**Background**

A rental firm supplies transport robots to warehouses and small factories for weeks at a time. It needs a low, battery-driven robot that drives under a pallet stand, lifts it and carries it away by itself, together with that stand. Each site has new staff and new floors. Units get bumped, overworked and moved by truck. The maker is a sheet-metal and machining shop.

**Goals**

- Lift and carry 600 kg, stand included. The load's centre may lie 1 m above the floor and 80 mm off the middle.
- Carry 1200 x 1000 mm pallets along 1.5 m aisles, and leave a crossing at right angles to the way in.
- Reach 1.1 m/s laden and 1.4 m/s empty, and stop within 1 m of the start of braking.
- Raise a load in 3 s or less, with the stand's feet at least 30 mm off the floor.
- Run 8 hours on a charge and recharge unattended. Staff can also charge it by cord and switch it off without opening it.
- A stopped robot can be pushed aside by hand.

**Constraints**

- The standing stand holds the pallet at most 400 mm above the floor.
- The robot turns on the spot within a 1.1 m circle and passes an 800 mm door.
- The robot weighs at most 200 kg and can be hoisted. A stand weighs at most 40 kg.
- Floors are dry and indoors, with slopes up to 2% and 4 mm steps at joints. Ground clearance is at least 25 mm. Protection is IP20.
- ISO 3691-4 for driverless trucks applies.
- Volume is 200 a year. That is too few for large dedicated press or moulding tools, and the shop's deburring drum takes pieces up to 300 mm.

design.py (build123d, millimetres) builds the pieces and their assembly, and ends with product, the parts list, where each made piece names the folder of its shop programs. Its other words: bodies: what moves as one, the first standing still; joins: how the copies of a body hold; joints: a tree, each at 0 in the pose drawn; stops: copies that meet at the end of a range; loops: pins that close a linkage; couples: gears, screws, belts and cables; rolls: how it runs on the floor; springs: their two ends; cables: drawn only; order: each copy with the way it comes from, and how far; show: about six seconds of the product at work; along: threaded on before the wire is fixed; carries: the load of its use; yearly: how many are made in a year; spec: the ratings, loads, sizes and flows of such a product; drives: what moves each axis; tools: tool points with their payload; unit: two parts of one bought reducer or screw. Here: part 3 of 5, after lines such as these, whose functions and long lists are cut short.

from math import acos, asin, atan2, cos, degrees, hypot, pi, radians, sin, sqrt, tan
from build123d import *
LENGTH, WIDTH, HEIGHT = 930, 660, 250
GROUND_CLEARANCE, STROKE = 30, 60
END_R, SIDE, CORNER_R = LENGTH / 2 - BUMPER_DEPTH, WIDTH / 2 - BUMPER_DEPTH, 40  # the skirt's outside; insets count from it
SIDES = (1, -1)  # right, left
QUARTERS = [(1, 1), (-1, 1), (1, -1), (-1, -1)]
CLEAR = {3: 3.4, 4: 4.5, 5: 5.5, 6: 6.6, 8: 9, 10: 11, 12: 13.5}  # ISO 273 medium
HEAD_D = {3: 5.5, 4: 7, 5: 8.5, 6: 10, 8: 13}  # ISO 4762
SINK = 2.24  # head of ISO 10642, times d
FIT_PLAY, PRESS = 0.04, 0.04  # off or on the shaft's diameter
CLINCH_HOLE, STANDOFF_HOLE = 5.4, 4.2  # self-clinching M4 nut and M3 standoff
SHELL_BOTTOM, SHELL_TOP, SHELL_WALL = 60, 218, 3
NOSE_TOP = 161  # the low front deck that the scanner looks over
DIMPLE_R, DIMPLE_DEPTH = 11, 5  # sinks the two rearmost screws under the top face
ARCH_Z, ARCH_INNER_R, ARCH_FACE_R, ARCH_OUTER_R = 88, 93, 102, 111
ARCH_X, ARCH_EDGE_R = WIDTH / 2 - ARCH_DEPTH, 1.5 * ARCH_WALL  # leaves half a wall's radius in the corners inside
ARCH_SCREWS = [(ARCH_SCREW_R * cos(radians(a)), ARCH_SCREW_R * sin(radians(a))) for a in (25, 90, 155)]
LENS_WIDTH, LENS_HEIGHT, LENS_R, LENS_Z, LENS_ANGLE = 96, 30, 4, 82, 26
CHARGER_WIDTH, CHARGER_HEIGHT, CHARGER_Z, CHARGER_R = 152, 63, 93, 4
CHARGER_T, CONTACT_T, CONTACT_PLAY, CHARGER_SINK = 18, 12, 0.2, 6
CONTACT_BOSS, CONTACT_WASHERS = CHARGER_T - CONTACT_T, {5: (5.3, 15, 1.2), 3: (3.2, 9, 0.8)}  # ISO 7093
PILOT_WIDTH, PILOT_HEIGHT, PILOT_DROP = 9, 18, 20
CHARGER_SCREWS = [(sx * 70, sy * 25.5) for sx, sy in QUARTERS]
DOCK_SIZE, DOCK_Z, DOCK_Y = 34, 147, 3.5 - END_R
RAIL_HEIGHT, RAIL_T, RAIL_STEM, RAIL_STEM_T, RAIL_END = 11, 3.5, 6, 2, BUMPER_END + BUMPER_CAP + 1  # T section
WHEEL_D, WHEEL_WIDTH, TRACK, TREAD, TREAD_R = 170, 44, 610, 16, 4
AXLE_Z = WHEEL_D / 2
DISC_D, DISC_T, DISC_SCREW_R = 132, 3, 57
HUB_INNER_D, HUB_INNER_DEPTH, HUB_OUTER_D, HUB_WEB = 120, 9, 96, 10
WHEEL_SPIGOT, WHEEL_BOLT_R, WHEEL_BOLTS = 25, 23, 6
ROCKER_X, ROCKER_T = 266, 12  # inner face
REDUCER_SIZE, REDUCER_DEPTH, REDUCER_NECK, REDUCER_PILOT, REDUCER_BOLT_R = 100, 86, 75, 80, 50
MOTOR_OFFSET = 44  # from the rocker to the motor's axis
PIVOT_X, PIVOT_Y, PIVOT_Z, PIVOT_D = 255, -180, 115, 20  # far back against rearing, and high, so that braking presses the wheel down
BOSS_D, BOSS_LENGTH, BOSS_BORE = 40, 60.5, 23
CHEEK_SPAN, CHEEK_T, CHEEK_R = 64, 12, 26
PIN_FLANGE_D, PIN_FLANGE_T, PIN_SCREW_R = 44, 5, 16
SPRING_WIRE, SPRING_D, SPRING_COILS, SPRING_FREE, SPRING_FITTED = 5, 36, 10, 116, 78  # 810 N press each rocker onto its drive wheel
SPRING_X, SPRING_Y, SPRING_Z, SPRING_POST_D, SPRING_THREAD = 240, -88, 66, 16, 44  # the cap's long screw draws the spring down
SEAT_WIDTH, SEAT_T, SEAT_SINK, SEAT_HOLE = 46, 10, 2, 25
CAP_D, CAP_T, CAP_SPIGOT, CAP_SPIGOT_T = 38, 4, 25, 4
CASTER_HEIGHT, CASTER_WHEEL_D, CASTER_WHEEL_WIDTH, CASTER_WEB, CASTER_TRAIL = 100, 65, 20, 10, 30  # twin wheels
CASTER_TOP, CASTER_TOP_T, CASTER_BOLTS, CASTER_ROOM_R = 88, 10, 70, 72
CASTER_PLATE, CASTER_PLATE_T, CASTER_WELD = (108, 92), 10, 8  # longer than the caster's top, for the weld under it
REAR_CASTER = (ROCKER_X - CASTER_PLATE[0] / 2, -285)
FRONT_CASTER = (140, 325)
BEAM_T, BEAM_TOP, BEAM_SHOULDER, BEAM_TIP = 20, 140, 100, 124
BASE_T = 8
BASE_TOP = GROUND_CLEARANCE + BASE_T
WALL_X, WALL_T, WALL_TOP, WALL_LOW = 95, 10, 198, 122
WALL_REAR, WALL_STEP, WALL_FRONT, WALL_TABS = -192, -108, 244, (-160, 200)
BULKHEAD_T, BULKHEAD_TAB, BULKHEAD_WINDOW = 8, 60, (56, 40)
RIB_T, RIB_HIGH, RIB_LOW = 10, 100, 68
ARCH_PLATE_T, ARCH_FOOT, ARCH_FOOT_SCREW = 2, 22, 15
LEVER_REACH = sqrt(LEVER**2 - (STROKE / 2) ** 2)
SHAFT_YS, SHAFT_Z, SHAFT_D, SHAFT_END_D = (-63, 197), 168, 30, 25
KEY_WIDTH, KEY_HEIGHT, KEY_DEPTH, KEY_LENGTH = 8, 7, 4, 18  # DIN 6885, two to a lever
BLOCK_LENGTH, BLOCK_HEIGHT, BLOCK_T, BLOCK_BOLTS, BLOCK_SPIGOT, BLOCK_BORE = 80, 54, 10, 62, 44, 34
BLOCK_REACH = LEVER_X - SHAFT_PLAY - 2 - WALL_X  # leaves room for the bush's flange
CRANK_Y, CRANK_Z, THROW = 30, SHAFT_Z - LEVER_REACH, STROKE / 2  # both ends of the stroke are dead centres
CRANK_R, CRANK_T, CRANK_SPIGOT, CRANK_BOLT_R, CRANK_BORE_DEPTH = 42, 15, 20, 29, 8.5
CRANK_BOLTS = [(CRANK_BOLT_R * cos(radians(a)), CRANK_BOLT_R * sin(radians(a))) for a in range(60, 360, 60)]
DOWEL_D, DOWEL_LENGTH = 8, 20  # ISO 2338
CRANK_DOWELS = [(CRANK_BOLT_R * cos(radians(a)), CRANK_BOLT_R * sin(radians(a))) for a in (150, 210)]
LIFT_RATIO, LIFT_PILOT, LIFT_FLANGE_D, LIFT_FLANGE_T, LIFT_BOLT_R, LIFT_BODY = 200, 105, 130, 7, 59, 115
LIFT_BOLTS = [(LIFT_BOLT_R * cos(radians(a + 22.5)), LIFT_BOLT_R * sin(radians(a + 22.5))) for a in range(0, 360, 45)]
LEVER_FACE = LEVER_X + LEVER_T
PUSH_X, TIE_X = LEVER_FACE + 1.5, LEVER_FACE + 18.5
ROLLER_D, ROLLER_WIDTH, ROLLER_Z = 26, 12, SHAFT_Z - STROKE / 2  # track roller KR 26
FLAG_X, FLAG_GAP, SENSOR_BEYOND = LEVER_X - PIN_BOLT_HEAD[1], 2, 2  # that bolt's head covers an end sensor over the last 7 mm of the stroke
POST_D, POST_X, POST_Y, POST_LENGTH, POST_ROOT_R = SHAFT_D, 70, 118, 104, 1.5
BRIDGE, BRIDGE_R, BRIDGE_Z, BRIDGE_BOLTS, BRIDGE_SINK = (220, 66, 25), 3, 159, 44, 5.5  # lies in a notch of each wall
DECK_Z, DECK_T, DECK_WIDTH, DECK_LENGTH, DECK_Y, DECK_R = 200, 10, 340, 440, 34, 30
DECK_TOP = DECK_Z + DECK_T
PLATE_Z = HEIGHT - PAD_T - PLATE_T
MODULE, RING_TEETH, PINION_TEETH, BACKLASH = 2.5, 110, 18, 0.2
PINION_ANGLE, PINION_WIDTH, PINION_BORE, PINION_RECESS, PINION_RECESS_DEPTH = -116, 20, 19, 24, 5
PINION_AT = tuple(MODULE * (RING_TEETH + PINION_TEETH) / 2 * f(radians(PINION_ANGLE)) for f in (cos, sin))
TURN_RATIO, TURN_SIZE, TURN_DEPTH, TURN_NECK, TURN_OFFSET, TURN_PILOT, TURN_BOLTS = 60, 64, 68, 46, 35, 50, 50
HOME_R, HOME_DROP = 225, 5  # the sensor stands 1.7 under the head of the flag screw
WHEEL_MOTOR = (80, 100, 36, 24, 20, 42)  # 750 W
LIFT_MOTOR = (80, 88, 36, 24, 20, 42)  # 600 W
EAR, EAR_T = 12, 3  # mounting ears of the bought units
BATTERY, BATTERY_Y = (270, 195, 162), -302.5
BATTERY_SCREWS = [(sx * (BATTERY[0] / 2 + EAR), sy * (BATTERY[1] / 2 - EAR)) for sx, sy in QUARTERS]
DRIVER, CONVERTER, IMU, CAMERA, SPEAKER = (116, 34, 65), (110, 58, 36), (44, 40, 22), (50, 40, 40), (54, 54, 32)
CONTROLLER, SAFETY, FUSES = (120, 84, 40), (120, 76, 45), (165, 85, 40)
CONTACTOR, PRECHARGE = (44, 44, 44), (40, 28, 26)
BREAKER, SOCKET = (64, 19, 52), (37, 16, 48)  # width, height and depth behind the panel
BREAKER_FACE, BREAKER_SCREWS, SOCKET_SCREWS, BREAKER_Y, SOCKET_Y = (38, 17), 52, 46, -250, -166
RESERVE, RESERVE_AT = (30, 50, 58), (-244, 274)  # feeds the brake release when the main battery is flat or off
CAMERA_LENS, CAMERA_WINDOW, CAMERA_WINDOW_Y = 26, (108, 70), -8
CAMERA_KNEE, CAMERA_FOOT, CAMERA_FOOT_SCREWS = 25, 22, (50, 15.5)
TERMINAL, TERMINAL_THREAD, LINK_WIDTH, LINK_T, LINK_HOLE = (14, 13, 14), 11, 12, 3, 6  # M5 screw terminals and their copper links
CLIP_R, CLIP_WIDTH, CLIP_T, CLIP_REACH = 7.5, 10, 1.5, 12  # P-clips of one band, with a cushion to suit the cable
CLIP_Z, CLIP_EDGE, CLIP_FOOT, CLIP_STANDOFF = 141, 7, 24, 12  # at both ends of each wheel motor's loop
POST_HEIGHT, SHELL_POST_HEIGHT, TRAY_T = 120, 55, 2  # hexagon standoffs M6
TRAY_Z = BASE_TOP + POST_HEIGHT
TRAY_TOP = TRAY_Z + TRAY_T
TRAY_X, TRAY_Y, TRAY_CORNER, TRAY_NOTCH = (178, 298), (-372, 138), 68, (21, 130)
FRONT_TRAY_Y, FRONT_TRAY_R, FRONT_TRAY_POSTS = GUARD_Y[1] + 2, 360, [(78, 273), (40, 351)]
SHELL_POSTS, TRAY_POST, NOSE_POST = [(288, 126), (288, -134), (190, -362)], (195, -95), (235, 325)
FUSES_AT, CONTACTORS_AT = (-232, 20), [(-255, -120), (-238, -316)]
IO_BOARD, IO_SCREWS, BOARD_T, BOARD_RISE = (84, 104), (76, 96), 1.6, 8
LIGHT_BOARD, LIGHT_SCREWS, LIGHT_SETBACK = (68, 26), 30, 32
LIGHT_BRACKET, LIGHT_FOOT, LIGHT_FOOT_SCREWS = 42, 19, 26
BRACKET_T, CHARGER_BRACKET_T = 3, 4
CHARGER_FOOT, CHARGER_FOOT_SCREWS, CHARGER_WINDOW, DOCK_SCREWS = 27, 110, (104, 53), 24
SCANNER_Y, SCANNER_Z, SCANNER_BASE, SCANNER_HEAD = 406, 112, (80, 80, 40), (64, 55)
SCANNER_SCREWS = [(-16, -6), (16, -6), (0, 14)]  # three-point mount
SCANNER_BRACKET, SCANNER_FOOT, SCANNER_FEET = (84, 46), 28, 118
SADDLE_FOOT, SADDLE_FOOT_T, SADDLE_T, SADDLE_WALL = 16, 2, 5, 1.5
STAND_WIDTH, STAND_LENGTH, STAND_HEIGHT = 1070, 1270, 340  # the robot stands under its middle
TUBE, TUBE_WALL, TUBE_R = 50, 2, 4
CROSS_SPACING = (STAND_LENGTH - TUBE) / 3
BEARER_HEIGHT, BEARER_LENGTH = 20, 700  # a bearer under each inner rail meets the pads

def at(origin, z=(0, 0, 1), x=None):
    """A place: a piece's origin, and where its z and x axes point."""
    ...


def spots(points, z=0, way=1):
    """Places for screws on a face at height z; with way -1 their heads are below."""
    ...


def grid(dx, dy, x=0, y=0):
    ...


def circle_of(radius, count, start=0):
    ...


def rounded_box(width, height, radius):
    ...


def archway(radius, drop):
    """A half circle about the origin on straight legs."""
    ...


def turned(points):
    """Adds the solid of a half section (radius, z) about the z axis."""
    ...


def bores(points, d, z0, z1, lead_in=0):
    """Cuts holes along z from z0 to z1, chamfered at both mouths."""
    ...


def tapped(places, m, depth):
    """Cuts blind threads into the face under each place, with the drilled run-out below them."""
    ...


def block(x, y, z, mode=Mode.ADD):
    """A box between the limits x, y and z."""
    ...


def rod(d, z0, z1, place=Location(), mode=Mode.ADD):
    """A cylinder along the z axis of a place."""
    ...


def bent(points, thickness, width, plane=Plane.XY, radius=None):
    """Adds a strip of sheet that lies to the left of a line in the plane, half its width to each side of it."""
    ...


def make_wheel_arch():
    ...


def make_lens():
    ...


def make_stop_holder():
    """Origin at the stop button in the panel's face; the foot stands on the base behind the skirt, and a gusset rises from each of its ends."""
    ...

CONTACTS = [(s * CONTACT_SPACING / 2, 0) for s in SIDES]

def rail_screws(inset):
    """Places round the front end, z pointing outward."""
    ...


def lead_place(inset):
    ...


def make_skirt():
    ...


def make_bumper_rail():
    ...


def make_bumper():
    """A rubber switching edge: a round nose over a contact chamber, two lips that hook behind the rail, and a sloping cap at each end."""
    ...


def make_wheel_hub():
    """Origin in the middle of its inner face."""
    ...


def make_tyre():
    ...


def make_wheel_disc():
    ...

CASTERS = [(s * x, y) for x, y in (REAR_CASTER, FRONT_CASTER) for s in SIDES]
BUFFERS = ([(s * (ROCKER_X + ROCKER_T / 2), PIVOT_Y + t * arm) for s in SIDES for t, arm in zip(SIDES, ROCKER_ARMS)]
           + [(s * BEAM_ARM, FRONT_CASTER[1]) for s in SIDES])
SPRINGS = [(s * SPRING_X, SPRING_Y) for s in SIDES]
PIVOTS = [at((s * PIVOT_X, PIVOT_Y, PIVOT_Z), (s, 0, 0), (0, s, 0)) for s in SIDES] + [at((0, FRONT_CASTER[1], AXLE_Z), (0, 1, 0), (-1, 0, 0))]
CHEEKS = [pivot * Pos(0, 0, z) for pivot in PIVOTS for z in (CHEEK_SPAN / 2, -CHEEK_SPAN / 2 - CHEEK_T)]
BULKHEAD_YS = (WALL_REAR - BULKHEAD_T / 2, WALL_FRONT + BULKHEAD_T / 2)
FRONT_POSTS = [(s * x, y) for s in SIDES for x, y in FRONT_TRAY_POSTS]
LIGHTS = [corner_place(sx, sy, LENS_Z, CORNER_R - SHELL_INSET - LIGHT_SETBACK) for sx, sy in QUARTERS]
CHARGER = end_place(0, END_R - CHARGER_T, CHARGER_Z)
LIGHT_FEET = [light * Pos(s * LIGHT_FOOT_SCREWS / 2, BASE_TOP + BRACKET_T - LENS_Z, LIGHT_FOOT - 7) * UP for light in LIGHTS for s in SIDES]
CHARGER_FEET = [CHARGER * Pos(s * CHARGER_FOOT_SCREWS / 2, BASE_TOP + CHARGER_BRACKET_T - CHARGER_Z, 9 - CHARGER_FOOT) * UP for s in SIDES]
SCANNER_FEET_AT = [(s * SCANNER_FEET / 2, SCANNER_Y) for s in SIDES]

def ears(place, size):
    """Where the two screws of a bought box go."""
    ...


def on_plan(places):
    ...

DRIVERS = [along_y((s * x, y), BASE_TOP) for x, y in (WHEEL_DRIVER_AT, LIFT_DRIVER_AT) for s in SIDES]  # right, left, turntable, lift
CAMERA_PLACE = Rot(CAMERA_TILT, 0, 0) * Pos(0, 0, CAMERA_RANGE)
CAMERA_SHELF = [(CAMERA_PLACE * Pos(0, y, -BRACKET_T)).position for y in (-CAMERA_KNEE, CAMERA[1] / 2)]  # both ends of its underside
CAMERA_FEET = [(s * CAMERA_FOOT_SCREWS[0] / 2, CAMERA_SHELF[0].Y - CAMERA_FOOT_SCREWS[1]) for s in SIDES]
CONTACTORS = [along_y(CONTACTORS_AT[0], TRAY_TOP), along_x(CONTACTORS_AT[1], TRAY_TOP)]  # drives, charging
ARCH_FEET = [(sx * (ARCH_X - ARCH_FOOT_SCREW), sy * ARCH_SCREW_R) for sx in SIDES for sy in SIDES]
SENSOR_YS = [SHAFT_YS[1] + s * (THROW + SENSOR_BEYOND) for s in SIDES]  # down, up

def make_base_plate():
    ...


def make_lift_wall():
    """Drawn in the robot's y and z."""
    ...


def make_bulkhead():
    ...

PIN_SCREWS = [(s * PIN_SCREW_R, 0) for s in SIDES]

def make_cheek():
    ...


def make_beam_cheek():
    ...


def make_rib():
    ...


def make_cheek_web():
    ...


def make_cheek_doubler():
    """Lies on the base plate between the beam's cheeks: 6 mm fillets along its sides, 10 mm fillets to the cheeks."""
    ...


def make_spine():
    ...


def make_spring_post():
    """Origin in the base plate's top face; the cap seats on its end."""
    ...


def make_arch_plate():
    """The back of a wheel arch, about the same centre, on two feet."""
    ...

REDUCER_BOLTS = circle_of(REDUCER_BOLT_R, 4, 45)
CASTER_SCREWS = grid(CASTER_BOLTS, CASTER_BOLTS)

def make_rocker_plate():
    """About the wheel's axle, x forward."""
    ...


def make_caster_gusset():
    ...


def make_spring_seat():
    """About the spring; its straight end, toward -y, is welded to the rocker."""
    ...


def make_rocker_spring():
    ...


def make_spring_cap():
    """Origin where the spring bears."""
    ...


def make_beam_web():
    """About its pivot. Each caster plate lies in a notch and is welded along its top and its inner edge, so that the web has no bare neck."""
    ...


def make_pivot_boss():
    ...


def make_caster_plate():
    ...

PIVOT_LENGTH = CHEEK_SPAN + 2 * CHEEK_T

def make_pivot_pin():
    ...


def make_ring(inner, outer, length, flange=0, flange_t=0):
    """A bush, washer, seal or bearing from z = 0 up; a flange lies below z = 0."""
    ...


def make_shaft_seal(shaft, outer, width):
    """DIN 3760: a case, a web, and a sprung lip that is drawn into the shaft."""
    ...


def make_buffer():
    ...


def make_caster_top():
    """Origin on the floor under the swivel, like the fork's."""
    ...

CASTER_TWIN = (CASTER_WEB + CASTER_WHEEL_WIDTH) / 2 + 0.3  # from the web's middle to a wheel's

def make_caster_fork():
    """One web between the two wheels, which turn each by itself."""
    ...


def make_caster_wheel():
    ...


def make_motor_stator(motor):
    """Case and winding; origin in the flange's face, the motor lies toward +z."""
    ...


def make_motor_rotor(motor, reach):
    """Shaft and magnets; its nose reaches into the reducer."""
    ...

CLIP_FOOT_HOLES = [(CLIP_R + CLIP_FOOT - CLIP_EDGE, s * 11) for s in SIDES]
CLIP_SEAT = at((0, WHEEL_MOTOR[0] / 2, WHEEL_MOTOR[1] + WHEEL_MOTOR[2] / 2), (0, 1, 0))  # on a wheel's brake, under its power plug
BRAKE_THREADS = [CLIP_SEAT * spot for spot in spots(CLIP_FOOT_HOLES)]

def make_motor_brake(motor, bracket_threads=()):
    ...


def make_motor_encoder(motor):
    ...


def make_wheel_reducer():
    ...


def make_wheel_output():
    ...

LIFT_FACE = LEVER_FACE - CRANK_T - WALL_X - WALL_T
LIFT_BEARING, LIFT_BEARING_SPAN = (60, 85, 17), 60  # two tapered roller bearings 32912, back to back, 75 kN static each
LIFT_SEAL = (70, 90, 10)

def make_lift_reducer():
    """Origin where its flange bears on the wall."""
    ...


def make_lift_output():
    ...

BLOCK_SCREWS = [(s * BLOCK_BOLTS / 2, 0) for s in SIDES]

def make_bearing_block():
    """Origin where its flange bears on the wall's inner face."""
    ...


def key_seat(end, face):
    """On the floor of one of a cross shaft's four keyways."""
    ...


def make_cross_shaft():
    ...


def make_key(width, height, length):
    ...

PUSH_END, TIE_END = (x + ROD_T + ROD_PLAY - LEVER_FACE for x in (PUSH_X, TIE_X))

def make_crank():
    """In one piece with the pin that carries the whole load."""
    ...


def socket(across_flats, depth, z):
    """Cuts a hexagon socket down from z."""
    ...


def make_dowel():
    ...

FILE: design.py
LIGHT_SCREWS_AT = [(s * LIGHT_SCREWS / 2, 7) for s in SIDES]
LIGHT_LINE = [(BASE_TOP - LENS_Z, LIGHT_FOOT), (BASE_TOP - LENS_Z, -BRACKET_T), (LIGHT_BOARD[1] / 2, -BRACKET_T)]


def make_light_bracket():
    """Origin behind the middle of its board."""
    t = BRACKET_T
    with BuildPart() as bracket:
        bent(LIGHT_LINE, t, LIGHT_BRACKET, Plane.YZ)
        bores(LIGHT_SCREWS_AT, 3, -t, 0)
        for foot in LIGHT_FEET[:2]:
            rod(CLEAR[4], -t, 0, LIGHTS[0].inverse() * foot, Mode.SUBTRACT)
    return bracket.part


DOCK_RISE, DOCK_PLUG_HOLE = DOCK_Z - CHARGER_Z, 11
DOCK_SCREWS_AT = [(s * DOCK_SCREWS / 2, 0) for s in SIDES]
CHARGER_LINE = [(DOCK_RISE + DOCK_SIZE / 2, 0), (BASE_TOP - CHARGER_Z, 0), (BASE_TOP - CHARGER_Z, -CHARGER_FOOT)]


def make_charger_bracket():
    """Origin behind the middle of the charging block; its tongue carries the docking sensor."""
    t = CHARGER_BRACKET_T
    with BuildPart() as bracket:
        bent(CHARGER_LINE, t, CHARGER_WIDTH, Plane.YZ)
        with BuildSketch():
            with Locations(*((s * (CHARGER_WIDTH + DOCK_SIZE + 4) / 2, CHARGER_HEIGHT) for s in SIDES)):
                RectangleRounded(CHARGER_WIDTH, CHARGER_HEIGHT, 6)
                with Locations((0, CHARGER_HEIGHT / 4)):
                    Rectangle(CHARGER_WIDTH, CHARGER_HEIGHT / 2)
            with Locations((0, -2.5)):
                RectangleRounded(*CHARGER_WINDOW, 6)  # keeps the bracket clear of the live terminals
            with Locations((0, DOCK_RISE)):
                Circle(DOCK_PLUG_HOLE / 2)
        extrude(amount=-t, mode=Mode.SUBTRACT)
        bores(CHARGER_SCREWS, 4, -t, 0)
        bores([(x, DOCK_RISE) for x, _ in DOCK_SCREWS_AT], CLEAR[3], -t, 0)
        for foot in CHARGER_FEET:
            rod(CLEAR[6], -t, 0, CHARGER.inverse() * foot, Mode.SUBTRACT)
    return bracket.part


SCANNER_RISE = SCANNER_Z - BASE_TOP - BRACKET_T
SCANNER_LINE = [(s * x, z) for s in (-1, 1) for x, z in [(SCANNER_BRACKET[0] / 2, SCANNER_RISE), (SCANNER_BRACKET[0] / 2, 0),
                                                         (SCANNER_BRACKET[0] / 2 + SCANNER_FOOT, 0)][::s]]


def make_scanner_bracket():
    top, t = SCANNER_RISE, BRACKET_T
    with BuildPart() as bracket:
        bent(SCANNER_LINE, t, SCANNER_BRACKET[1], Plane.XZ)
        bores([(x, 0) for x, _ in SCANNER_FEET_AT], CLEAR[6], 0, t)
        bores(SCANNER_SCREWS, CLEAR[4], top, top + t)
    return bracket.part


CAMERA_LINE = [(CAMERA_SHELF[0].Y - CAMERA_FOOT, 0), (CAMERA_SHELF[0].Y, 0), *((end.Y, end.Z - BASE_TOP) for end in CAMERA_SHELF)]
CAMERA_SEAT = Pos(0, 0, -BASE_TOP) * CAMERA_PLACE

CAMERA_THREADS = [ear * Pos(0, 0, -EAR_T) for ear in ears(CAMERA_SEAT, CAMERA)]


def make_camera_bracket():
    """Origin on the base plate, in the robot's middle; the camera looks through the sloping shelf."""
    t = BRACKET_T
    with BuildPart() as bracket:
        bent(CAMERA_LINE, t, CAMERA[0] + 2 * EAR + 2, Plane.YZ)
        bores(CAMERA_FEET, CLEAR[4], 0, t)
        rod(CAMERA_LENS, -t - 1, 1, CAMERA_SEAT, Mode.SUBTRACT)
        for place in CAMERA_THREADS:
            rod(4, -t - 1, 1, place, Mode.SUBTRACT)
    return bracket.part


MOTOR_CLIP_YS = (0, -(WHEEL_MOTOR[2] + WHEEL_MOTOR[3]) / 2)  # over the power plug and the encoder's
CLIP_RISE = CLIP_Z - AXLE_Z - WHEEL_MOTOR[0] / 2
MOTOR_CLIPS = [at((CLIP_R, y, CLIP_RISE), (-1, 0, 0), (0, 0, 1)) for y in MOTOR_CLIP_YS]
MOTOR_CLIP_THREADS = [clip * Pos(0, CLIP_REACH) for clip in MOTOR_CLIPS]
CLIP_LINE = [(CLIP_R, CLIP_RISE + CLIP_EDGE), (CLIP_R, 0), (CLIP_R + CLIP_FOOT, 0)]
CLIP_SPAN = (MOTOR_CLIP_YS[1] - CLIP_EDGE, CLIP_REACH + CLIP_EDGE)
CLIP_PLANE = Plane.XZ.offset(-sum(CLIP_SPAN) / 2)


def make_clip_bracket():
    """Origin on a wheel's brake, under its power plug."""
    t = BRACKET_T
    with BuildPart() as bracket:
        bent(CLIP_LINE, t, CLIP_SPAN[1] - CLIP_SPAN[0], CLIP_PLANE)
        bores(CLIP_FOOT_HOLES, CLEAR[4], 0, t)
        for place in MOTOR_CLIP_THREADS:
            rod(4, -t, 0, place, Mode.SUBTRACT)
    return bracket.part


DRIVER_CLIP_X, DRIVER_CLIP_SPAN, DRIVER_SCREW_Z = -19, 18, DRIVER[2] - 4  # between a driver's motor and encoder plugs, and from one to the other
CLIP_PLATE_RISE = CLIP_Z - BASE_TOP - DRIVER_SCREW_Z
CLIP_PLATE_HOLES = [(s * 11, 0) for s in SIDES]
CLIP_PLATE_THREADS = [(s * (DRIVER_CLIP_SPAN / 2 + CLIP_REACH), CLIP_PLATE_RISE) for s in SIDES]


def make_clip_plate():
    """Origin on the side of a wheel's driver, between its two screws."""
    with BuildPart() as plate:
        with BuildSketch(Pos(0, CLIP_PLATE_RISE / 2)):
            RectangleRounded(DRIVER_CLIP_SPAN + 2 * (CLIP_REACH + CLIP_EDGE), CLIP_PLATE_RISE + 2 * CLIP_EDGE, 4)
        extrude(amount=BRACKET_T)
        bores(CLIP_PLATE_HOLES, CLEAR[4], 0, BRACKET_T)
        bores(CLIP_PLATE_THREADS, 4, 0, BRACKET_T)
    return plate.part


LINK_PITCH = FUSES_AT[1] - CONTACTORS_AT[0][1] - (FUSES[0] + CONTACTOR[0]) / 2 - TERMINAL[0]


def make_bus_link():
    """Laid on from above, once fuse block and contactor are screwed down. Origin in the hole at the contactor."""
    with BuildPart() as bar:
        with BuildSketch(Pos(LINK_PITCH / 2, 0)):
            SlotCenterToCenter(LINK_PITCH, LINK_WIDTH)
        extrude(amount=LINK_T)
        bores([(0, 0), (LINK_PITCH, 0)], LINK_HOLE, 0, LINK_T)
    return bar.part


def circuit_board(size, screws):
    with BuildPart() as board:
        extrude(rounded_box(*size, 2), BOARD_T)
        bores(screws, 3.2, 0, BOARD_T)
    return board.part


def make_io_board():
    return circuit_board(IO_BOARD, grid(*IO_SCREWS))


def make_light_board():
    return circuit_board(LIGHT_BOARD, LIGHT_SCREWS_AT)


# ================================================================ bought electrics
PLUG = 8  # how far a plug stands out


def on_top(size, x, y=0):
    return at((x, y, size[2] + PLUG))


def on_end(size, end, y, z):
    return at((end * (size[0] / 2 + PLUG), y, z), (end, 0, 0))


def on_side(size, side, x, z):
    return at((x, side * (size[1] / 2 + PLUG), z), (0, side, 0))


def terminals(size, end, ys):
    """The faces of screw terminals on one end."""
    return spots([(end * (size[0] + TERMINAL[0]) / 2, y) for y in ys], TERMINAL[2])


def on_back(size, x):
    """Behind a unit that sits in the service panel."""
    return at((x, 0, -TRAY_T - size[2] - PLUG), (0, 0, -1))


DRIVER_PORTS = {"supply": on_top(DRIVER, -47), "motor": on_top(DRIVER, DRIVER_CLIP_X - DRIVER_CLIP_SPAN / 2),
                "encoder": on_top(DRIVER, DRIVER_CLIP_X + DRIVER_CLIP_SPAN / 2),
                "bus in": on_top(DRIVER, 10, 8), "bus out": on_top(DRIVER, 10, -8), "safety in": on_top(DRIVER, 28, 8), "safety out": on_top(DRIVER, 28, -8),
                "input 1": on_top(DRIVER, 46, 8), "input 2": on_top(DRIVER, 46, -8)}
DRIVER_SIDES = [at((DRIVER_CLIP_X, s * DRIVER[1] / 2, DRIVER_SCREW_Z), (0, s, 0), (-s, 0, 0)) for s in SIDES]
DRIVER_THREADS = [side * spot for side in DRIVER_SIDES for spot in spots(CLIP_PLATE_HOLES)]
CONVERTER_PORTS = {"48 V": on_side(CONVERTER, 1, 10, 26), "24 V": on_side(CONVERTER, 1, 40, 26)}
CONTROLLER_PORTS = {"bus": on_end(CONTROLLER, 1, -32, 13), "scanner": on_end(CONTROLLER, 1, -14, 13), "inertial": on_end(CONTROLLER, 1, 14, 13),
                    "board": on_end(CONTROLLER, -1, -14, 28), "speaker": on_end(CONTROLLER, -1, 14, 28), "camera": on_end(CONTROLLER, -1, 32, 28)}
ANTENNAS = [at((CONTROLLER[0] / 2, s * 32, 31), (1, 0, 0)) for s in SIDES]
SAFETY_SOCKETS = [(y, z) for y in (-28, -13, 13, 28) for z in (12, 34)]
SAFETY_PORTS = {name: on_end(SAFETY, end, *socket_) for end, names in (
    (1, ("rear edge", "board", "right driver", "rear right stop", "turn driver", "front right stop", "scanner")),
    (-1, ("left driver", "precharge", "rear left stop", "contactor", "front left stop", "reset", "front edge", "socket")))
    for name, socket_ in zip(names, SAFETY_SOCKETS)}
FUSE_PORTS = {"0 V": on_end(FUSES, -1, -32, 14), "battery": on_end(FUSES, -1, -15, 14), "converter": on_end(FUSES, -1, -32, 32),
              "lift": on_end(FUSES, 1, -32, 14), "right": on_end(FUSES, 1, -32, 32), "turn": on_end(FUSES, 1, -15, 14), "precharge": on_end(FUSES, 1, -15, 32),
              "left": on_end(FUSES, 1, 31, 32)}
FUSE_TERMINALS, CONTACTOR_TERMINALS = terminals(FUSES, -1, (11.5, 34.5)), terminals(CONTACTOR, 1, (-11.5, 11.5))  # live side, switched side
COIL_PORT = on_side(CONTACTOR, -1, -10, 34)
PRECHARGE_PORTS = {"48 V": on_top(PRECHARGE, -10), "coil": on_top(PRECHARGE, 10)}
BREAKER_PORTS = {"line": on_back(BREAKER, 24.5), "load": on_back(BREAKER, -24.5)}
SOCKET_PORTS = {"48 V": on_back(SOCKET, 0), "switch": on_back(SOCKET, -13)}
BATTERY_PORTS = {"plus": on_end(BATTERY, -1, -42, 150), "minus": on_end(BATTERY, -1, 60, 150), "data": on_end(BATTERY, 1, 60, 150),
                 "socket": on_end(BATTERY, -1, 70, 130), "dock plus": on_end(BATTERY, -1, -42, 112), "dock minus": on_end(BATTERY, -1, -70, 112)}
SCANNER_PORTS = {"data": on_end(SCANNER_BASE, 1, -12, 20), "outputs": on_end(SCANNER_BASE, 1, 12, 20)}
CAMERA_PORT, IMU_PORT, SPEAKER_PORT = on_side(CAMERA, -1, 0, 20), on_end(IMU, -1, 13, 13), on_top(SPEAKER, 0)
RESERVE_PORT = on_top(RESERVE, -8, 14)
BOARD_SOCKETS = {"supply": (-24, 43), "controller": (0, 43), "front right light": (24, 43), "front left light": (-30, 27), "charge coil": (-30, 11),
                 "battery": (-30, -5), "dock": (-30, -21), "pilot": (30, 27), "power button": (30, 11), "reset button": (30, -5), "rear right light": (30, -21),
                 "rear left light": (-22, -41), "safety": (4, -41)}
LIGHT_SOCKET = (-27, -9)


def plugs(ports, d=11):
    """Adds a keyed plug behind each port."""
    for place in ports:
        rod(d, -PLUG - 1, 0, place)
        with Locations(place * Pos(0, d / 2, -PLUG / 2 - 1)):
            Box(2.5, 2, PLUG - 1)


def boxed_unit(size, ports, d=11):
    """Adds a cased unit on a foot plate with two ears."""
    length, width, height = size
    extrude(rounded_box(length + 2 * EAR + 2, min(width, 35) - 2, 3), EAR_T)
    extrude(rounded_box(length, width, 3), height)
    bores(on_plan(ears(Location(), size)), CLEAR[4], 0, EAR_T)
    plugs(ports, d)


def make_driver():
    with BuildPart() as driver:
        boxed_unit(DRIVER, DRIVER_PORTS.values())
        for x in range(-48, 49, 12):
            block((x - 3, x + 3), (DRIVER[1] / 2 - 5, DRIVER[1]), (EAR_T + 3, DRIVER[2] - 8), Mode.SUBTRACT)  # between the heat sink's fins
        tapped(DRIVER_THREADS, 4, 7)
    return driver.part


def make_controller():
    with BuildPart() as controller:
        boxed_unit(CONTROLLER, CONTROLLER_PORTS.values())
        for y in range(-32, 33, 8):
            block((-CONTROLLER[0], CONTROLLER[0]), (y - 2, y + 2), (CONTROLLER[2] - 3, CONTROLLER[2]), Mode.SUBTRACT)  # between the fins
        tapped(ANTENNAS, 6, 7)
    return controller.part


def make_antenna():
    with BuildPart() as antenna:
        turned([(0, -6), (3, -6), (3, 0), (5, 0), (5, 10), (4, 46), (2.5, 48), (0, 48)])
    return antenna.part


def make_boxed(size, ports, d=11):
    with BuildPart() as unit:
        boxed_unit(size, ports, d)
    return unit.part


def screw_terminals(places):
    with Locations(*places):
        Box(*TERMINAL, align=(Align.CENTER, Align.CENTER, Align.MAX))
    tapped(places, 5, TERMINAL_THREAD)


def make_contactor():
    with BuildPart() as contactor:
        boxed_unit(CONTACTOR, [COIL_PORT], 13)
        screw_terminals(CONTACTOR_TERMINALS)
    return contactor.part


def make_fuse_block():
    """Twelve blade fuses in two rows under a clip-on lid."""
    with BuildPart() as fuses:
        boxed_unit(FUSES, FUSE_PORTS.values(), 13)
        screw_terminals(FUSE_TERMINALS)
        for x in range(-50, 51, 20):
            for s in SIDES:
                block((x - 3, x + 3), (s * 8, s * 28), (FUSES[2] - 2, FUSES[2]), Mode.SUBTRACT)
    return fuses.part


def panel_threads(span):
    return spots([(s * span / 2, 0) for s in SIDES], -TRAY_T)


def make_breaker():
    """Origin in the panel's outer face; its rocker lies flush, so that nothing that passes trips it."""
    with BuildPart() as breaker:
        extrude(Pos(0, 0, -TRAY_T) * rounded_box(*BREAKER[:2], 1), -BREAKER[2])
        extrude(rounded_box(*BREAKER_FACE, 1), -TRAY_T)
        with BuildSketch(Plane.XZ):
            Polygon((-13, 0), (-13, -1.5), (0, -1.5), (13, 0), align=None)
        extrude(amount=6, both=True, mode=Mode.SUBTRACT)
        tapped(panel_threads(BREAKER_SCREWS), 3, 6)
        plugs(BREAKER_PORTS.values(), 13)
    return breaker.part


def make_charging_socket():
    """Origin in the panel's outer face; the two contacts lie deep in their sleeves, and a plug that enters presses the switch's plunger."""
    with BuildPart() as body:
        extrude(rounded_box(*SOCKET[:2], 1), -TRAY_T - SOCKET[2])
        extrude(Pos(0, 0, -TRAY_T) * rounded_box(SOCKET_SCREWS + 8, SOCKET[1], 3), -8)
        for s in SIDES:
            block((s * 2, s * 16), (-4, 4), (-16, 0), Mode.SUBTRACT)
        rod(3, -16, -10, Pos(-13, 0))
        tapped(panel_threads(SOCKET_SCREWS), 3, 6)
        plugs([SOCKET_PORTS["48 V"]], 13)
        plugs([SOCKET_PORTS["switch"]], 7)
    return body.part


def make_window_unit(size, port, window, depth):
    """Camera or loudspeaker: it faces the floor through the base plate."""
    with BuildPart() as unit:
        boxed_unit(size, [port], 10)
        Cone(window / 2 - 2, window / 4, depth, align=(Align.CENTER, Align.CENTER, Align.MIN), mode=Mode.SUBTRACT)
    return unit.part


def make_battery():
    length, width, height = BATTERY
    with BuildPart() as pack:
        extrude(rounded_box(length, width, 6), height)
        chamfer(pack.edges().group_by(Axis.Z)[-1], 2)
        for y in (width / 2 - EAR, EAR - width / 2):
            extrude(Pos(0, y) * rounded_box(length + 4 * EAR - 6, 2 * EAR - 2, 4), EAR_T)
        for x in (-length / 4, length / 4):
            block((x - 14, x + 14), (-50, 50), (height - 16, height), Mode.SUBTRACT)  # sunk handles
            block((x - 4, x + 4), (-50, 50), (height - 6, height - 1))
        bores(BATTERY_SCREWS, CLEAR[6], 0, EAR_T)
        plugs(BATTERY_PORTS.values(), 16)
    return pack.part


def make_scanner():
    r, top = SCANNER_HEAD[0] / 2, SCANNER_BASE[2] + SCANNER_HEAD[1]
    with BuildPart() as scanner:
        extrude(rounded_box(*SCANNER_BASE[:2], 10), SCANNER_BASE[2])
        turned([(0, SCANNER_BASE[2]), (r, SCANNER_BASE[2]), (r, top - 36), (r - 2, top - 36), (r - 5, top - 6), (r - 3, top - 6), (r - 3, top - 2), (r - 5, top), (0, top)])
        tapped(spots(SCANNER_SCREWS, 0, -1), 4, 9)
        plugs(SCANNER_PORTS.values())
    return scanner.part


DOCK_PORT = at((0, 0, -PLUG), (0, 0, -1))


def make_dock_sensor():
    depth = -DOCK_Y - END_R + CHARGER_T
    with BuildPart() as sensor:
        extrude(rounded_box(DOCK_SIZE, DOCK_SIZE, 2), depth)
        bores([(0, 0)], 19, depth - 1, depth)
        rod(6, depth - 1, depth)
        tapped(spots(DOCK_SCREWS_AT, 0, -1), 3, 7)
        plugs([DOCK_PORT], 7)
    return sensor.part


def lug_port(m):
    return at((0, 4 * m, m + 3), (0, 1, 0))


def make_cable_lug(m):
    """A crimped ring terminal, bent up off its face."""
    with BuildPart() as lug:
        extrude(Rot(0, 0, 180) * archway(m, m + 2), 1, dir=(0, 0, 1))
        block((-m / 2, m / 2), (m + 1, m + 2), (0, m + 3))
        rod(m + 2, 1 - 3 * m, 0, lug_port(m))
        bores([(0, 0)], m + 0.3, 0, 1)
    return lug.part


def make_saddle(height):
    """A loop on a self-adhesive foot, with a slit that cables are pushed in through; they run along x."""
    with BuildPart() as saddle:
        extrude(rounded_box(SADDLE_FOOT, SADDLE_FOOT, 2), SADDLE_FOOT_T)
        with BuildSketch(Plane((0, 0, SADDLE_FOOT_T + height / 2), x_dir=(0, 1, 0), z_dir=(1, 0, 0))):
            RectangleRounded(SADDLE_FOOT, height + 2 * SADDLE_WALL, SADDLE_WALL + 0.5)
            RectangleRounded(SADDLE_FOOT - 2 * SADDLE_WALL, height, 0.5, mode=Mode.SUBTRACT)
            Rectangle(0.8, height, align=(Align.CENTER, Align.MIN), mode=Mode.SUBTRACT)
        extrude(amount=SADDLE_T / 2, both=True)
    return saddle.part


def make_clip(bore):
    """Origin on the face that it is screwed to; the cable runs along x, and the tab points along y."""
    with BuildPart() as clip:
        cable_axis = at((0, 0, CLIP_R), (1, 0, 0))
        rod(2 * CLIP_R, -CLIP_WIDTH / 2, CLIP_WIDTH / 2, cable_axis)
        block((-CLIP_WIDTH / 2, CLIP_WIDTH / 2), (0, CLIP_REACH + 4), (0, CLIP_T))
        rod(bore, -CLIP_WIDTH, CLIP_WIDTH, cable_axis, Mode.SUBTRACT)
        bores([(0, CLIP_REACH)], CLEAR[4], 0, CLIP_T)
    return clip.part


# ================================================================ fasteners
def shank(d, length):
    return [(0, -length), (d / 2 - 0.1 * d, -length), (d / 2, 0.1 * d - length)]


def make_cap_screw(d, length):
    """ISO 4762."""
    r = HEAD_D[d] / 2
    with BuildPart() as screw:
        turned([*shank(d, length), (d / 2, 0), (r, 0), (r, 0.9 * d), (r - 0.1 * d, d), (0, d)])
        socket({3: 2.5, 4: 3, 5: 4, 6: 5, 8: 6}[d], 0.55 * d, d)
    return screw.part


def make_button_screw(d, length):
    """ISO 7380."""
    r, height = {3: 2.85, 4: 3.8, 5: 4.75, 6: 5.25}[d], 0.55 * d
    with BuildPart() as screw:
        with BuildSketch(Plane.XZ):
            with BuildLine():
                Polyline((0.4 * r, height), (0, height), *shank(d, length), (d / 2, 0), (r, 0), (r, 0.15 * height))
                ThreePointArc((r, 0.15 * height), (0.74 * r, 0.62 * height), (0.4 * r, height))
            make_face()
        revolve(axis=Axis.Z)
        socket({3: 2, 4: 2.5, 5: 3, 6: 4}[d], 0.35 * d, height)
    return screw.part


def make_sunk_screw(d, length):
    """ISO 10642."""
    with BuildPart() as screw:
        turned([*shank(d, length), (d / 2, (1 - SINK) * d / 2), (SINK * d / 2, 0), (0, 0)])
        socket({3: 2, 5: 3, 6: 4, 8: 5}[d], 0.4 * d, 0)
    return screw.part


def make_tapping_screw(d, length):
    with BuildPart() as screw:
        turned([(0, -length), (0.1 * d, -length), (d / 2, 0.8 * d - length), (d / 2, 0), (0.94 * d, 0), (0.94 * d, 0.48 * d), (0.64 * d, 0.82 * d), (0, 0.82 * d)])
        for x, y in ((0.5 * d, 0.1 * d), (0.1 * d, 0.5 * d)):
            block((-x, x), (-y, y), (0.4 * d, d), Mode.SUBTRACT)
    return screw.part


def hexagon(across_flats, height):
    with BuildSketch() as shape:
        RegularPolygon(across_flats / 2, 6, major_radius=False)
    extrude(shape.sketch, height)


def make_hex_bolt(d, length, across_flats, height):
    """ISO 4017."""
    with BuildPart() as bolt:
        hexagon(across_flats, height)
        turned([*shank(d, length), (d / 2, 0), (0, 0)])
    return bolt.part


def make_nut(d, across_flats, height):
    with BuildPart() as nut:
        hexagon(across_flats, height)
        Hole(d / 2)
    return nut.part


def make_standoff(height, m=6):
    with BuildPart() as post:
        hexagon({4: 7, 6: 10}[m], height)
        rod(m, -BASE_T, 0)
        tapped(spots([(0, 0)], height), m, 10)
    return post.part


def make_clinch_nut():
    return make_ring(4, 7.9, 2, CLINCH_HOLE, 0.9)


# ================================================================ where the pieces stand
def across(side, x, thickness, y=0, z=0):
    """A flat piece drawn in y and z, its inner face x from the middle."""
    return at((x if side > 0 else -x - thickness, y, z), (1, 0, 0))


def outward(side, x, y, z):
    return at((side * x, y, z), (side, 0, 0), (0, side, 0))


def on(places, points, z=0, way=1):
    """Screws at the same points of several pieces."""
    return [place * spot for place in places for spot in spots(points, z, way)]


ENDS = [Location(), Rot(0, 0, 180)]  # front, rear
FLIP = Rot(180, 0, 0)
ARCHES = [outward(s, ARCH_X, 0, ARCH_Z) for s in SIDES]
WALLS = [across(s, WALL_X, WALL_T) for s in SIDES]
WHEELS = [outward(s, (TRACK - WHEEL_WIDTH) / 2, 0, AXLE_Z) for s in SIDES]
WHEEL_REDUCERS = [at((s * ROCKER_X, 0, AXLE_Z), (s, 0, 0)) for s in SIDES]
WHEEL_MOTORS = [at((s * (ROCKER_X - MOTOR_OFFSET), REDUCER_NECK, AXLE_Z), (0, 1, 0), (-1, 0, 0)) for s in SIDES]
CASTER_PLACES = spots(CASTERS)
CASTER_WHEELS = [at((x + s * CASTER_TWIN, y - CASTER_TRAIL, CASTER_WHEEL_D / 2), (1, 0, 0)) for x, y in CASTERS for s in SIDES]
GUSSETS = [at((s * ROCKER_X, REAR_CASTER[1] - s * RIB_T / 2, CASTER_HEIGHT + CASTER_PLATE_T), (0, s, 0), (-s, 0, 0)) for s in SIDES]
BRIDGE_PLACE = Pos(0, POST_Y, BRIDGE_Z)
LIFT_REDUCER = at((WALL_X + WALL_T, CRANK_Y, CRANK_Z), (1, 0, 0))
LIFT_MOTOR_PLACE = outward(-1, LIFT_BODY - WALL_X - WALL_T, CRANK_Y, CRANK_Z) * Rot(0, 0, 90)  # its plugs point forward
CRANK = LIFT_REDUCER * Pos(0, 0, LIFT_FACE)
BLOCKS = [outward(s, WALL_X, y, SHAFT_Z) for s in SIDES for y in SHAFT_YS]
SHAFTS = [at((0, y, SHAFT_Z), (1, 0, 0), (0, -LEVER_REACH, -STROKE / 2)) for y in SHAFT_YS]
ROLLERS = [outward(s, LEVER_FACE, y - LEVER_REACH, ROLLER_Z) for y in SHAFT_YS for s in SIDES]
CRANK_PIN, REAR_PIN, FRONT_PIN = (outward(1, LEVER_FACE, y + THROW, CRANK_Z) for y in (CRANK_Y, *SHAFT_YS))
END_WASHERS = ([outward(s, LEVER_FACE, y, SHAFT_Z) for y in SHAFT_YS for s in SIDES]
               + [CRANK_PIN * Pos(0, 0, PUSH_END), REAR_PIN * Pos(0, 0, TIE_END), FRONT_PIN * Pos(0, 0, TIE_END)])
ROD_BUSHES = [pin * Pos(0, 0, x - LEVER_FACE) for pin, x in ((REAR_PIN, PUSH_X), (CRANK_PIN, PUSH_X), (REAR_PIN, TIE_X), (FRONT_PIN, TIE_X))]
SENSORS = [outward(-1, FLAG_GAP - FLAG_X, y, CRANK_Z) for y in SENSOR_YS] + [at((0, HOME_R, PLATE_Z - HOME_DROP), (0, 0, -1))]
SENSOR_NUTS = ([outward(s, s * x, y, CRANK_Z) for s, x in ((1, WALL_X + WALL_T), (-1, WALL_X)) for y in SENSOR_YS]
               + spots([(0, HOME_R)], DECK_TOP) + spots([(0, HOME_R)], DECK_Z, -1))
TURN_REDUCER = Pos(*PINION_AT, DECK_Z)
TURN_MOTOR_PLACE = TURN_REDUCER * at((TURN_NECK, 0, -TURN_OFFSET), (1, 0, 0), (0, -1, 0))
TURN_OUTPUT = TURN_REDUCER * Rot(0, 0, PINION_ANGLE + 180 / PINION_TEETH)
DOCK = CHARGER * Pos(0, DOCK_RISE, 0)
BOSS_ENDS = [CHARGER * Pos(x, y, 0) * Rot(0, 180, 0) for x, y in (*CONTACTS, (0, -PILOT_DROP))]
LUGS_AT = [place * Pos(0, 0, CONTACT_WASHERS[m][2]) for place, m in zip(BOSS_ENDS, (5, 5, 3))]
BUS_LINKS = [CONTACTORS[0] * place for place in CONTACTOR_TERMINALS]
CONTACTOR_LUGS = [CONTACTORS[1] * place * Rot(0, 0, a) for place, a in zip(CONTACTOR_TERMINALS, (180, -90))]
CLIP_BRACKETS = [motor * CLIP_SEAT for motor in WHEEL_MOTORS]
CLIP_PLATES = [driver * side for driver, side in zip(DRIVERS, DRIVER_SIDES)]
PHASE_CLIPS, ENCODER_CLIPS = (  # on the right and left motor, then on their drivers
    [bracket * clip for bracket in CLIP_BRACKETS]
    + [plate * at((s * t * DRIVER_CLIP_SPAN / 2, CLIP_PLATE_RISE, -CLIP_STANDOFF), (0, 0, -1), (0, s * t, 0)) for plate, s in zip(CLIP_PLATES, SIDES)]
    for clip, t in zip(MOTOR_CLIPS, SIDES))
SCANNER = Pos(0, SCANNER_Y, SCANNER_Z)
BATTERY_PLACE = Pos(0, BATTERY_Y, BASE_TOP)
SHELL_POINTS, DIMPLES, NOSE_POINTS = ([(s * x, y) for s in SIDES for x, y in points] for points in (SHELL_POSTS[:2], SHELL_POSTS[2:], [NOSE_POST]))
SHELL_SEATS = spots(SHELL_POINTS, SHELL_TOP) + spots(DIMPLES, SHELL_TOP - DIMPLE_DEPTH) + spots(NOSE_POINTS, NOSE_TOP)
TRAY_SCREWS = [(s * TRAY_POST[0], TRAY_POST[1]) for s in SIDES] + FRONT_POSTS
RAIL_SCREWS = [end * place for end in ENDS for place in rail_screws(-RAIL_T)]
GROMMETS = [end * lead_place(0) * FLIP for end in ENDS]
STAND_CORNERS = grid(STAND_WIDTH - TUBE, STAND_LENGTH - TUBE)
STAND_RAIL_Z, BAY_YS = STAND_HEIGHT - TUBE / 2, (CROSS_SPACING, 0, -CROSS_SPACING)
STAND_GAP = STAND_HEIGHT - TUBE - BEARER_HEIGHT - HEIGHT  # the rest of the stroke lifts the legs off the floor
X_WAY, Y_WAY, Z_WAY = Vector(1, 0, 0), Vector(0, 1, 0), Vector(0, 0, 1)
LIP_X, LIP_Y, FRAME_FRONT = TRAY_X[0] + TRAY_T, FRONT_TRAY_Y + TRAY_T, WALL_FRONT + BULKHEAD_T
SADDLES = {  # by size: what each sticks on, its place, the way it points and the way its cables run
    "Low saddle": [
        ("Base plate-1", (-250, -143, BASE_TOP), Z_WAY, X_WAY), ("Base plate-1", (-145, -143, BASE_TOP), Z_WAY, X_WAY),
        ("Base plate-1", (-65, -174, BASE_TOP), Z_WAY, X_WAY), ("Deck-1", (25, 168, DECK_Z), -Z_WAY, Y_WAY),
        ("Deck-1", (74, 58, DECK_Z), -Z_WAY, Y_WAY),
        ("Base plate-1", (75, 140, BASE_TOP), Z_WAY, Y_WAY), ("Base plate-1", (135, -412, BASE_TOP), Z_WAY, X_WAY),
        ("Bulkhead-1", (-75, WALL_REAR, 112), Y_WAY, X_WAY), ("Bulkhead-2", (-55, FRAME_FRONT, 112), Y_WAY, X_WAY),
        ("Bulkhead-2", (-10, FRAME_FRONT, 112), Y_WAY, X_WAY), ("Bulkhead-2", (95, FRAME_FRONT, 112), Y_WAY, X_WAY),
        ("Front tray-1", (-170, 301, TRAY_Z), -Z_WAY, X_WAY), ("Front tray-1", (-145, 293, TRAY_Z), -Z_WAY, X_WAY),
        ("Front tray-1", (-35, 301, TRAY_Z), -Z_WAY, X_WAY), ("Front tray-1", (95, 287, TRAY_Z), -Z_WAY, X_WAY),
        ("Front tray-1", (115, 303, TRAY_Z), -Z_WAY, X_WAY), ("Front tray-1", (135, 315, TRAY_Z), -Z_WAY, X_WAY),
        ("Front tray-1", (-135, 310, TRAY_TOP), Z_WAY, X_WAY), ("Front tray-1", (160, 304, TRAY_TOP), Z_WAY, X_WAY),
        ("Lift wall-1", (WALL_X, -174, 75), -X_WAY, Z_WAY), ("Power tray-1", (-LIP_X, -180, 194), -X_WAY, Y_WAY),
        ("Power tray-1", (-LIP_X, 114, 197), -X_WAY, Y_WAY), ("Power tray-1", (-224, -320, TRAY_Z), -Z_WAY, Y_WAY),
        ("Power tray-1", (-222, -195, TRAY_Z), -Z_WAY, Y_WAY), ("Power tray-1", (-222, 50, TRAY_Z), -Z_WAY, Y_WAY),
        ("Power tray-1", (-218, -70, TRAY_Z), -Z_WAY, Y_WAY), ("Power tray-1", (-193, -320, TRAY_Z), -Z_WAY, Y_WAY),
        ("Power tray-1", (-191, -205, TRAY_Z), -Z_WAY, Y_WAY),
        ("Signal tray-1", (195, -171, TRAY_Z), -Z_WAY, X_WAY), ("Signal tray-1", (206, -335, TRAY_Z), -Z_WAY, Y_WAY),
        ("Signal tray-1", (212, -355, TRAY_Z), -Z_WAY, Y_WAY), ("Signal tray-1", (212, -205, TRAY_Z), -Z_WAY, Y_WAY),
        ("Signal tray-1", (212, -50, TRAY_Z), -Z_WAY, Y_WAY), ("Signal tray-1", (212, 70, TRAY_Z), -Z_WAY, Y_WAY),
        ("Signal tray-1", (235, -210, TRAY_Z), -Z_WAY, Y_WAY), ("Signal tray-1", (250, -255, TRAY_Z), -Z_WAY, Y_WAY),
        ("Signal tray-1", (281, -260, TRAY_TOP), Z_WAY, Y_WAY), ("Signal tray-1", (LIP_X, -140, 189), X_WAY, Y_WAY),
        ("Signal tray-1", (LIP_X, -70, 200), X_WAY, Y_WAY), ("Signal tray-1", (LIP_X, 140, 200), X_WAY, Y_WAY),
        ("Signal tray-1", (LIP_X, 180, 193), X_WAY, Y_WAY), ("Signal tray-1", (LIP_X, 225, 193), X_WAY, Y_WAY)],
    "Middle saddle": [
        ("Bulkhead-1", (70, WALL_REAR, 113), Y_WAY, X_WAY), ("Front tray-1", (20, 293, TRAY_Z), -Z_WAY, X_WAY),
        ("Front tray-1", (-140, LIP_Y, 199), Y_WAY, X_WAY), ("Front tray-1", (140, LIP_Y, 171), Y_WAY, X_WAY),
        ("Lift wall-1", (WALL_X, 210, 130), -X_WAY, Y_WAY), ("Lift wall-2", (-WALL_X, 195, 115), X_WAY, Z_WAY),
        ("Power tray-1", (-LIP_X, -75, 195), -X_WAY, Y_WAY), ("Power tray-1", (-LIP_X, 230, 174), -X_WAY, Y_WAY),
        ("Power tray-1", (-219, -130, TRAY_TOP), Z_WAY, Y_WAY), ("Signal tray-1", (LIP_X, 155, 172), X_WAY, Y_WAY),
        ("Signal tray-1", (LIP_X, 200, 172), X_WAY, Y_WAY)],
    "High saddle": [
        ("Base plate-1", (78, -45, BASE_TOP), Z_WAY, Y_WAY),
        ("Lift wall-2", (-WALL_X, 230, 129), X_WAY, Y_WAY), ("Power tray-1", (-LIP_X, 245, 190), -X_WAY, Y_WAY),
        ("Signal tray-1", (195, 250, TRAY_Z), -Z_WAY, X_WAY), ("Signal tray-1", (LIP_X, -180, 200), X_WAY, Y_WAY)],
}
SADDLE_PLACES = {name: [at(point, tuple(way), tuple(along)) for _, point, way, along in rows] for name, rows in SADDLES.items()}


def motor_bearings(place, motor):
    return [place * Pos(0, 0, z) for z in (2, motor[1] - 14)]


if __name__ == "__main__":
    wall, bulkhead, cheek, rib, arch_plate, skirt = make_lift_wall(), make_bulkhead(), make_cheek(), make_rib(), make_arch_plate(), make_skirt()
    arch, lens, stop_holder, bumper, bumper_rail = make_wheel_arch(), make_lens(), make_stop_holder(), make_bumper(), make_bumper_rail()
    m8x20, m8x25, m4x10, m6x10 = make_cap_screw(8, 20), make_cap_screw(8, 25), make_cap_screw(4, 10), make_cap_screw(6, 10)
    m4x8_button, m3x6_button, shaft_bush = make_button_screw(4, 8), make_button_screw(3, 6), make_ring(SHAFT_D + FIT_PLAY, BLOCK_BORE, 24, 42, 2)
    servo_bearing = make_ring(WHEEL_MOTOR[4], WHEEL_MOTOR[5], 12)  # 6004

    servo_brake, servo_encoder = make_motor_brake(WHEEL_MOTOR, BRAKE_THREADS), make_motor_encoder(WHEEL_MOTOR)

    def copies(piece, places):
        return [place * piece for place in places]

    assembly = Compound(children=[
        Pos(0, 0, GROUND_CLEARANCE) * make_base_plate(),  # Base plate-1
        *copies(wall, WALLS),  # Lift wall
        *copies(bulkhead, [at((0, y + BULKHEAD_T / 2, BASE_TOP), (0, -1, 0)) for y in BULKHEAD_YS]),  # Bulkhead
        *copies(cheek, CHEEKS[:4]),  # Cheek
        *copies(make_beam_cheek(), CHEEKS[4:]),  # Beam cheek
        *copies(rib, [at((s * (WALL_X + WALL_T), PIVOT_Y + s * RIB_T / 2, BASE_TOP), (0, -s, 0), (s, 0, 0)) for s in SIDES]),  # Rib
        *copies(make_cheek_web(), [at((s * PIVOT_X - CHEEK_SPAN / 2, PIVOT_Y + RIB_T / 2, BASE_TOP), (0, -1, 0)) for s in SIDES]),  # Cheek web
        Pos(0, FRONT_CASTER[1], BASE_TOP) * make_cheek_doubler(),  # Cheek doubler-1
        at((-RIB_T / 2, WALL_FRONT + BULKHEAD_T, BASE_TOP), (1, 0, 0)) * make_spine(),  # Spine-1
        *copies(make_spring_post(), spots(SPRINGS, BASE_TOP)),  # Spring post
        *copies(skirt, ENDS),  # Skirt
        *copies(arch_plate, ARCHES),  # Arch plate
        *copies(m4x8_button, spots(ARCH_FEET, BASE_TOP + ARCH_PLATE_T)),  # Arch foot screw
        *copies(arch, ARCHES),  # Wheel arch
        *copies(make_tapping_screw(3.5, 19), on(ARCHES, ARCH_SCREWS, -ARCH_PLATE_T, -1)),  # Arch screw
        *copies(make_buffer(), spots(BUFFERS, BASE_TOP)),  # Buffer

        *copies(make_rocker_plate(), [across(s, ROCKER_X, ROCKER_T, 0, AXLE_Z) for s in SIDES]),  # Rocker plate
        *copies(make_spring_seat(), [at((*point, SPRING_Z + SEAT_SINK - SEAT_T), x=(0, s, 0)) for point, s in zip(SPRINGS, SIDES)]),  # Spring seat
        *copies(make_rocker_spring(), spots(SPRINGS, SPRING_Z)),  # Rocker spring
        *copies(make_spring_cap(), spots(SPRINGS, SPRING_Z + SPRING_FITTED)),  # Spring cap
        *copies(make_sunk_screw(8, 50), spots(SPRINGS, SPRING_Z + SPRING_FITTED + CAP_T)),  # Spring screw
        at((0, FRONT_CASTER[1] + BEAM_T / 2, AXLE_Z), (0, -1, 0)) * make_beam_web(),  # Beam web-1
        *copies(make_pivot_boss(), PIVOTS),  # Pivot boss
        *copies(make_ring(PIVOT_D + FIT_PLAY, BOSS_BORE, 20, 30, 1.5), on(PIVOTS, [(0, 0)], BOSS_LENGTH / 2, -1)),  # Pivot bush
        *copies(make_ring(PIVOT_D + FIT_PLAY, BOSS_BORE, 20, 30, 1.5), on(PIVOTS, [(0, 0)], -BOSS_LENGTH / 2)),  # Pivot bush
        *copies(make_pivot_pin(), on(PIVOTS, [(0, 0)], PIVOT_LENGTH / 2)),  # Pivot pin
        *copies(make_cap_screw(5, 16), on(PIVOTS, PIN_SCREWS, PIVOT_LENGTH / 2 + PIN_FLANGE_T)),  # Pivot screw
        *copies(make_caster_plate(), spots(CASTERS, CASTER_HEIGHT)),  # Caster plate
        *copies(make_caster_gusset(), GUSSETS),  # Caster gusset
        *copies(make_caster_top(), CASTER_PLACES),  # Caster top
        *copies(make_caster_fork(), CASTER_PLACES),  # Caster fork
        *copies(make_caster_wheel(), CASTER_WHEELS),  # Caster wheel
        *copies(m8x20, on(CASTER_PLACES, CASTER_SCREWS, CASTER_HEIGHT - CASTER_TOP_T, -1)),  # Caster screw

        *copies(make_wheel_reducer(), WHEEL_REDUCERS),  # Wheel reducer
        *copies(make_wheel_output(), WHEEL_REDUCERS),  # Wheel output
        *copies(make_ring(40, 68, 15), [place * Pos(0, 0, z) for place in WHEEL_REDUCERS for z in (3 - REDUCER_DEPTH, -16)]),  # Wheel output bearing
        *copies(make_shaft_seal(40, 68, 8), on(WHEEL_REDUCERS, [(0, 0)], 2)),  # Wheel seal
        *copies(make_motor_stator(WHEEL_MOTOR), WHEEL_MOTORS),  # Wheel motor
        *copies(make_motor_rotor(WHEEL_MOTOR, REDUCER_NECK - 22), WHEEL_MOTORS),  # Wheel rotor
        *copies(servo_bearing, [p for place in WHEEL_MOTORS for p in motor_bearings(place, WHEEL_MOTOR)]),  # Wheel motor bearing
        *copies(servo_brake, WHEEL_MOTORS),  # Wheel brake
        *copies(servo_encoder, WHEEL_MOTORS),  # Wheel encoder
        *copies(m8x25, on(WHEEL_REDUCERS, REDUCER_BOLTS, ROCKER_T)),  # Reducer screw
        *copies(make_wheel_hub(), WHEELS),  # Wheel hub
        *copies(make_tyre(), WHEELS),  # Tyre
        *copies(m8x20, on(WHEELS, circle_of(WHEEL_BOLT_R, WHEEL_BOLTS), HUB_INNER_DEPTH + HUB_WEB)),  # Wheel screw
        *copies(make_wheel_disc(), on(WHEELS, [(0, 0)], WHEEL_WIDTH - DISC_T)),  # Wheel disc
        *copies(make_sunk_screw(3, 10), on(WHEELS, circle_of(DISC_SCREW_R, 4, 45), WHEEL_WIDTH)),  # Disc screw

        LIFT_REDUCER * make_lift_reducer(),  # Lift reducer-1
        LIFT_REDUCER * make_lift_output(),  # Lift output-1
        *copies(make_ring(*LIFT_BEARING), [LIFT_REDUCER * Pos(0, 0, z) for z in (-LIFT_BEARING_SPAN, -LIFT_BEARING[2])]),  # Lift output bearing
        LIFT_REDUCER * Pos(0, 0, 1) * make_shaft_seal(*LIFT_SEAL),  # Lift seal-1
        LIFT_MOTOR_PLACE * make_motor_stator(LIFT_MOTOR),  # Lift motor-1
        LIFT_MOTOR_PLACE * make_motor_rotor(LIFT_MOTOR, LIFT_BODY - 61),  # Lift rotor-1
        *copies(servo_bearing, motor_bearings(LIFT_MOTOR_PLACE, LIFT_MOTOR)),  # Lift motor bearing
        LIFT_MOTOR_PLACE * make_motor_brake(LIFT_MOTOR),  # Lift brake-1
        LIFT_MOTOR_PLACE * make_motor_encoder(LIFT_MOTOR),  # Lift encoder-1
        *copies(make_cap_screw(6, 16), on([LIFT_REDUCER], LIFT_BOLTS, LIFT_FLANGE_T)),  # Lift reducer screw
        *copies(make_dowel(), on([CRANK], CRANK_DOWELS, -DOWEL_LENGTH / 2)),  # Dowel
        CRANK * make_crank(),  # Crank-1
        *copies(m8x20, on([CRANK], CRANK_BOLTS, CRANK_T - CRANK_BORE_DEPTH)),  # Crank screw
        *copies(make_bearing_block(), BLOCKS),  # Bearing block
        *copies(shaft_bush, on(BLOCKS, [(0, 0)], BLOCK_REACH, -1)),  # Shaft bush
        *copies(m8x20, on(BLOCKS, BLOCK_SCREWS, -BLOCK_T, -1)),  # Block screw
        *copies(make_cross_shaft(), SHAFTS),  # Cross shaft
        *copies(make_key(KEY_WIDTH, KEY_HEIGHT, KEY_LENGTH), [shaft * key_seat(*seat) for shaft in SHAFTS for seat in QUARTERS]),  # Shaft key
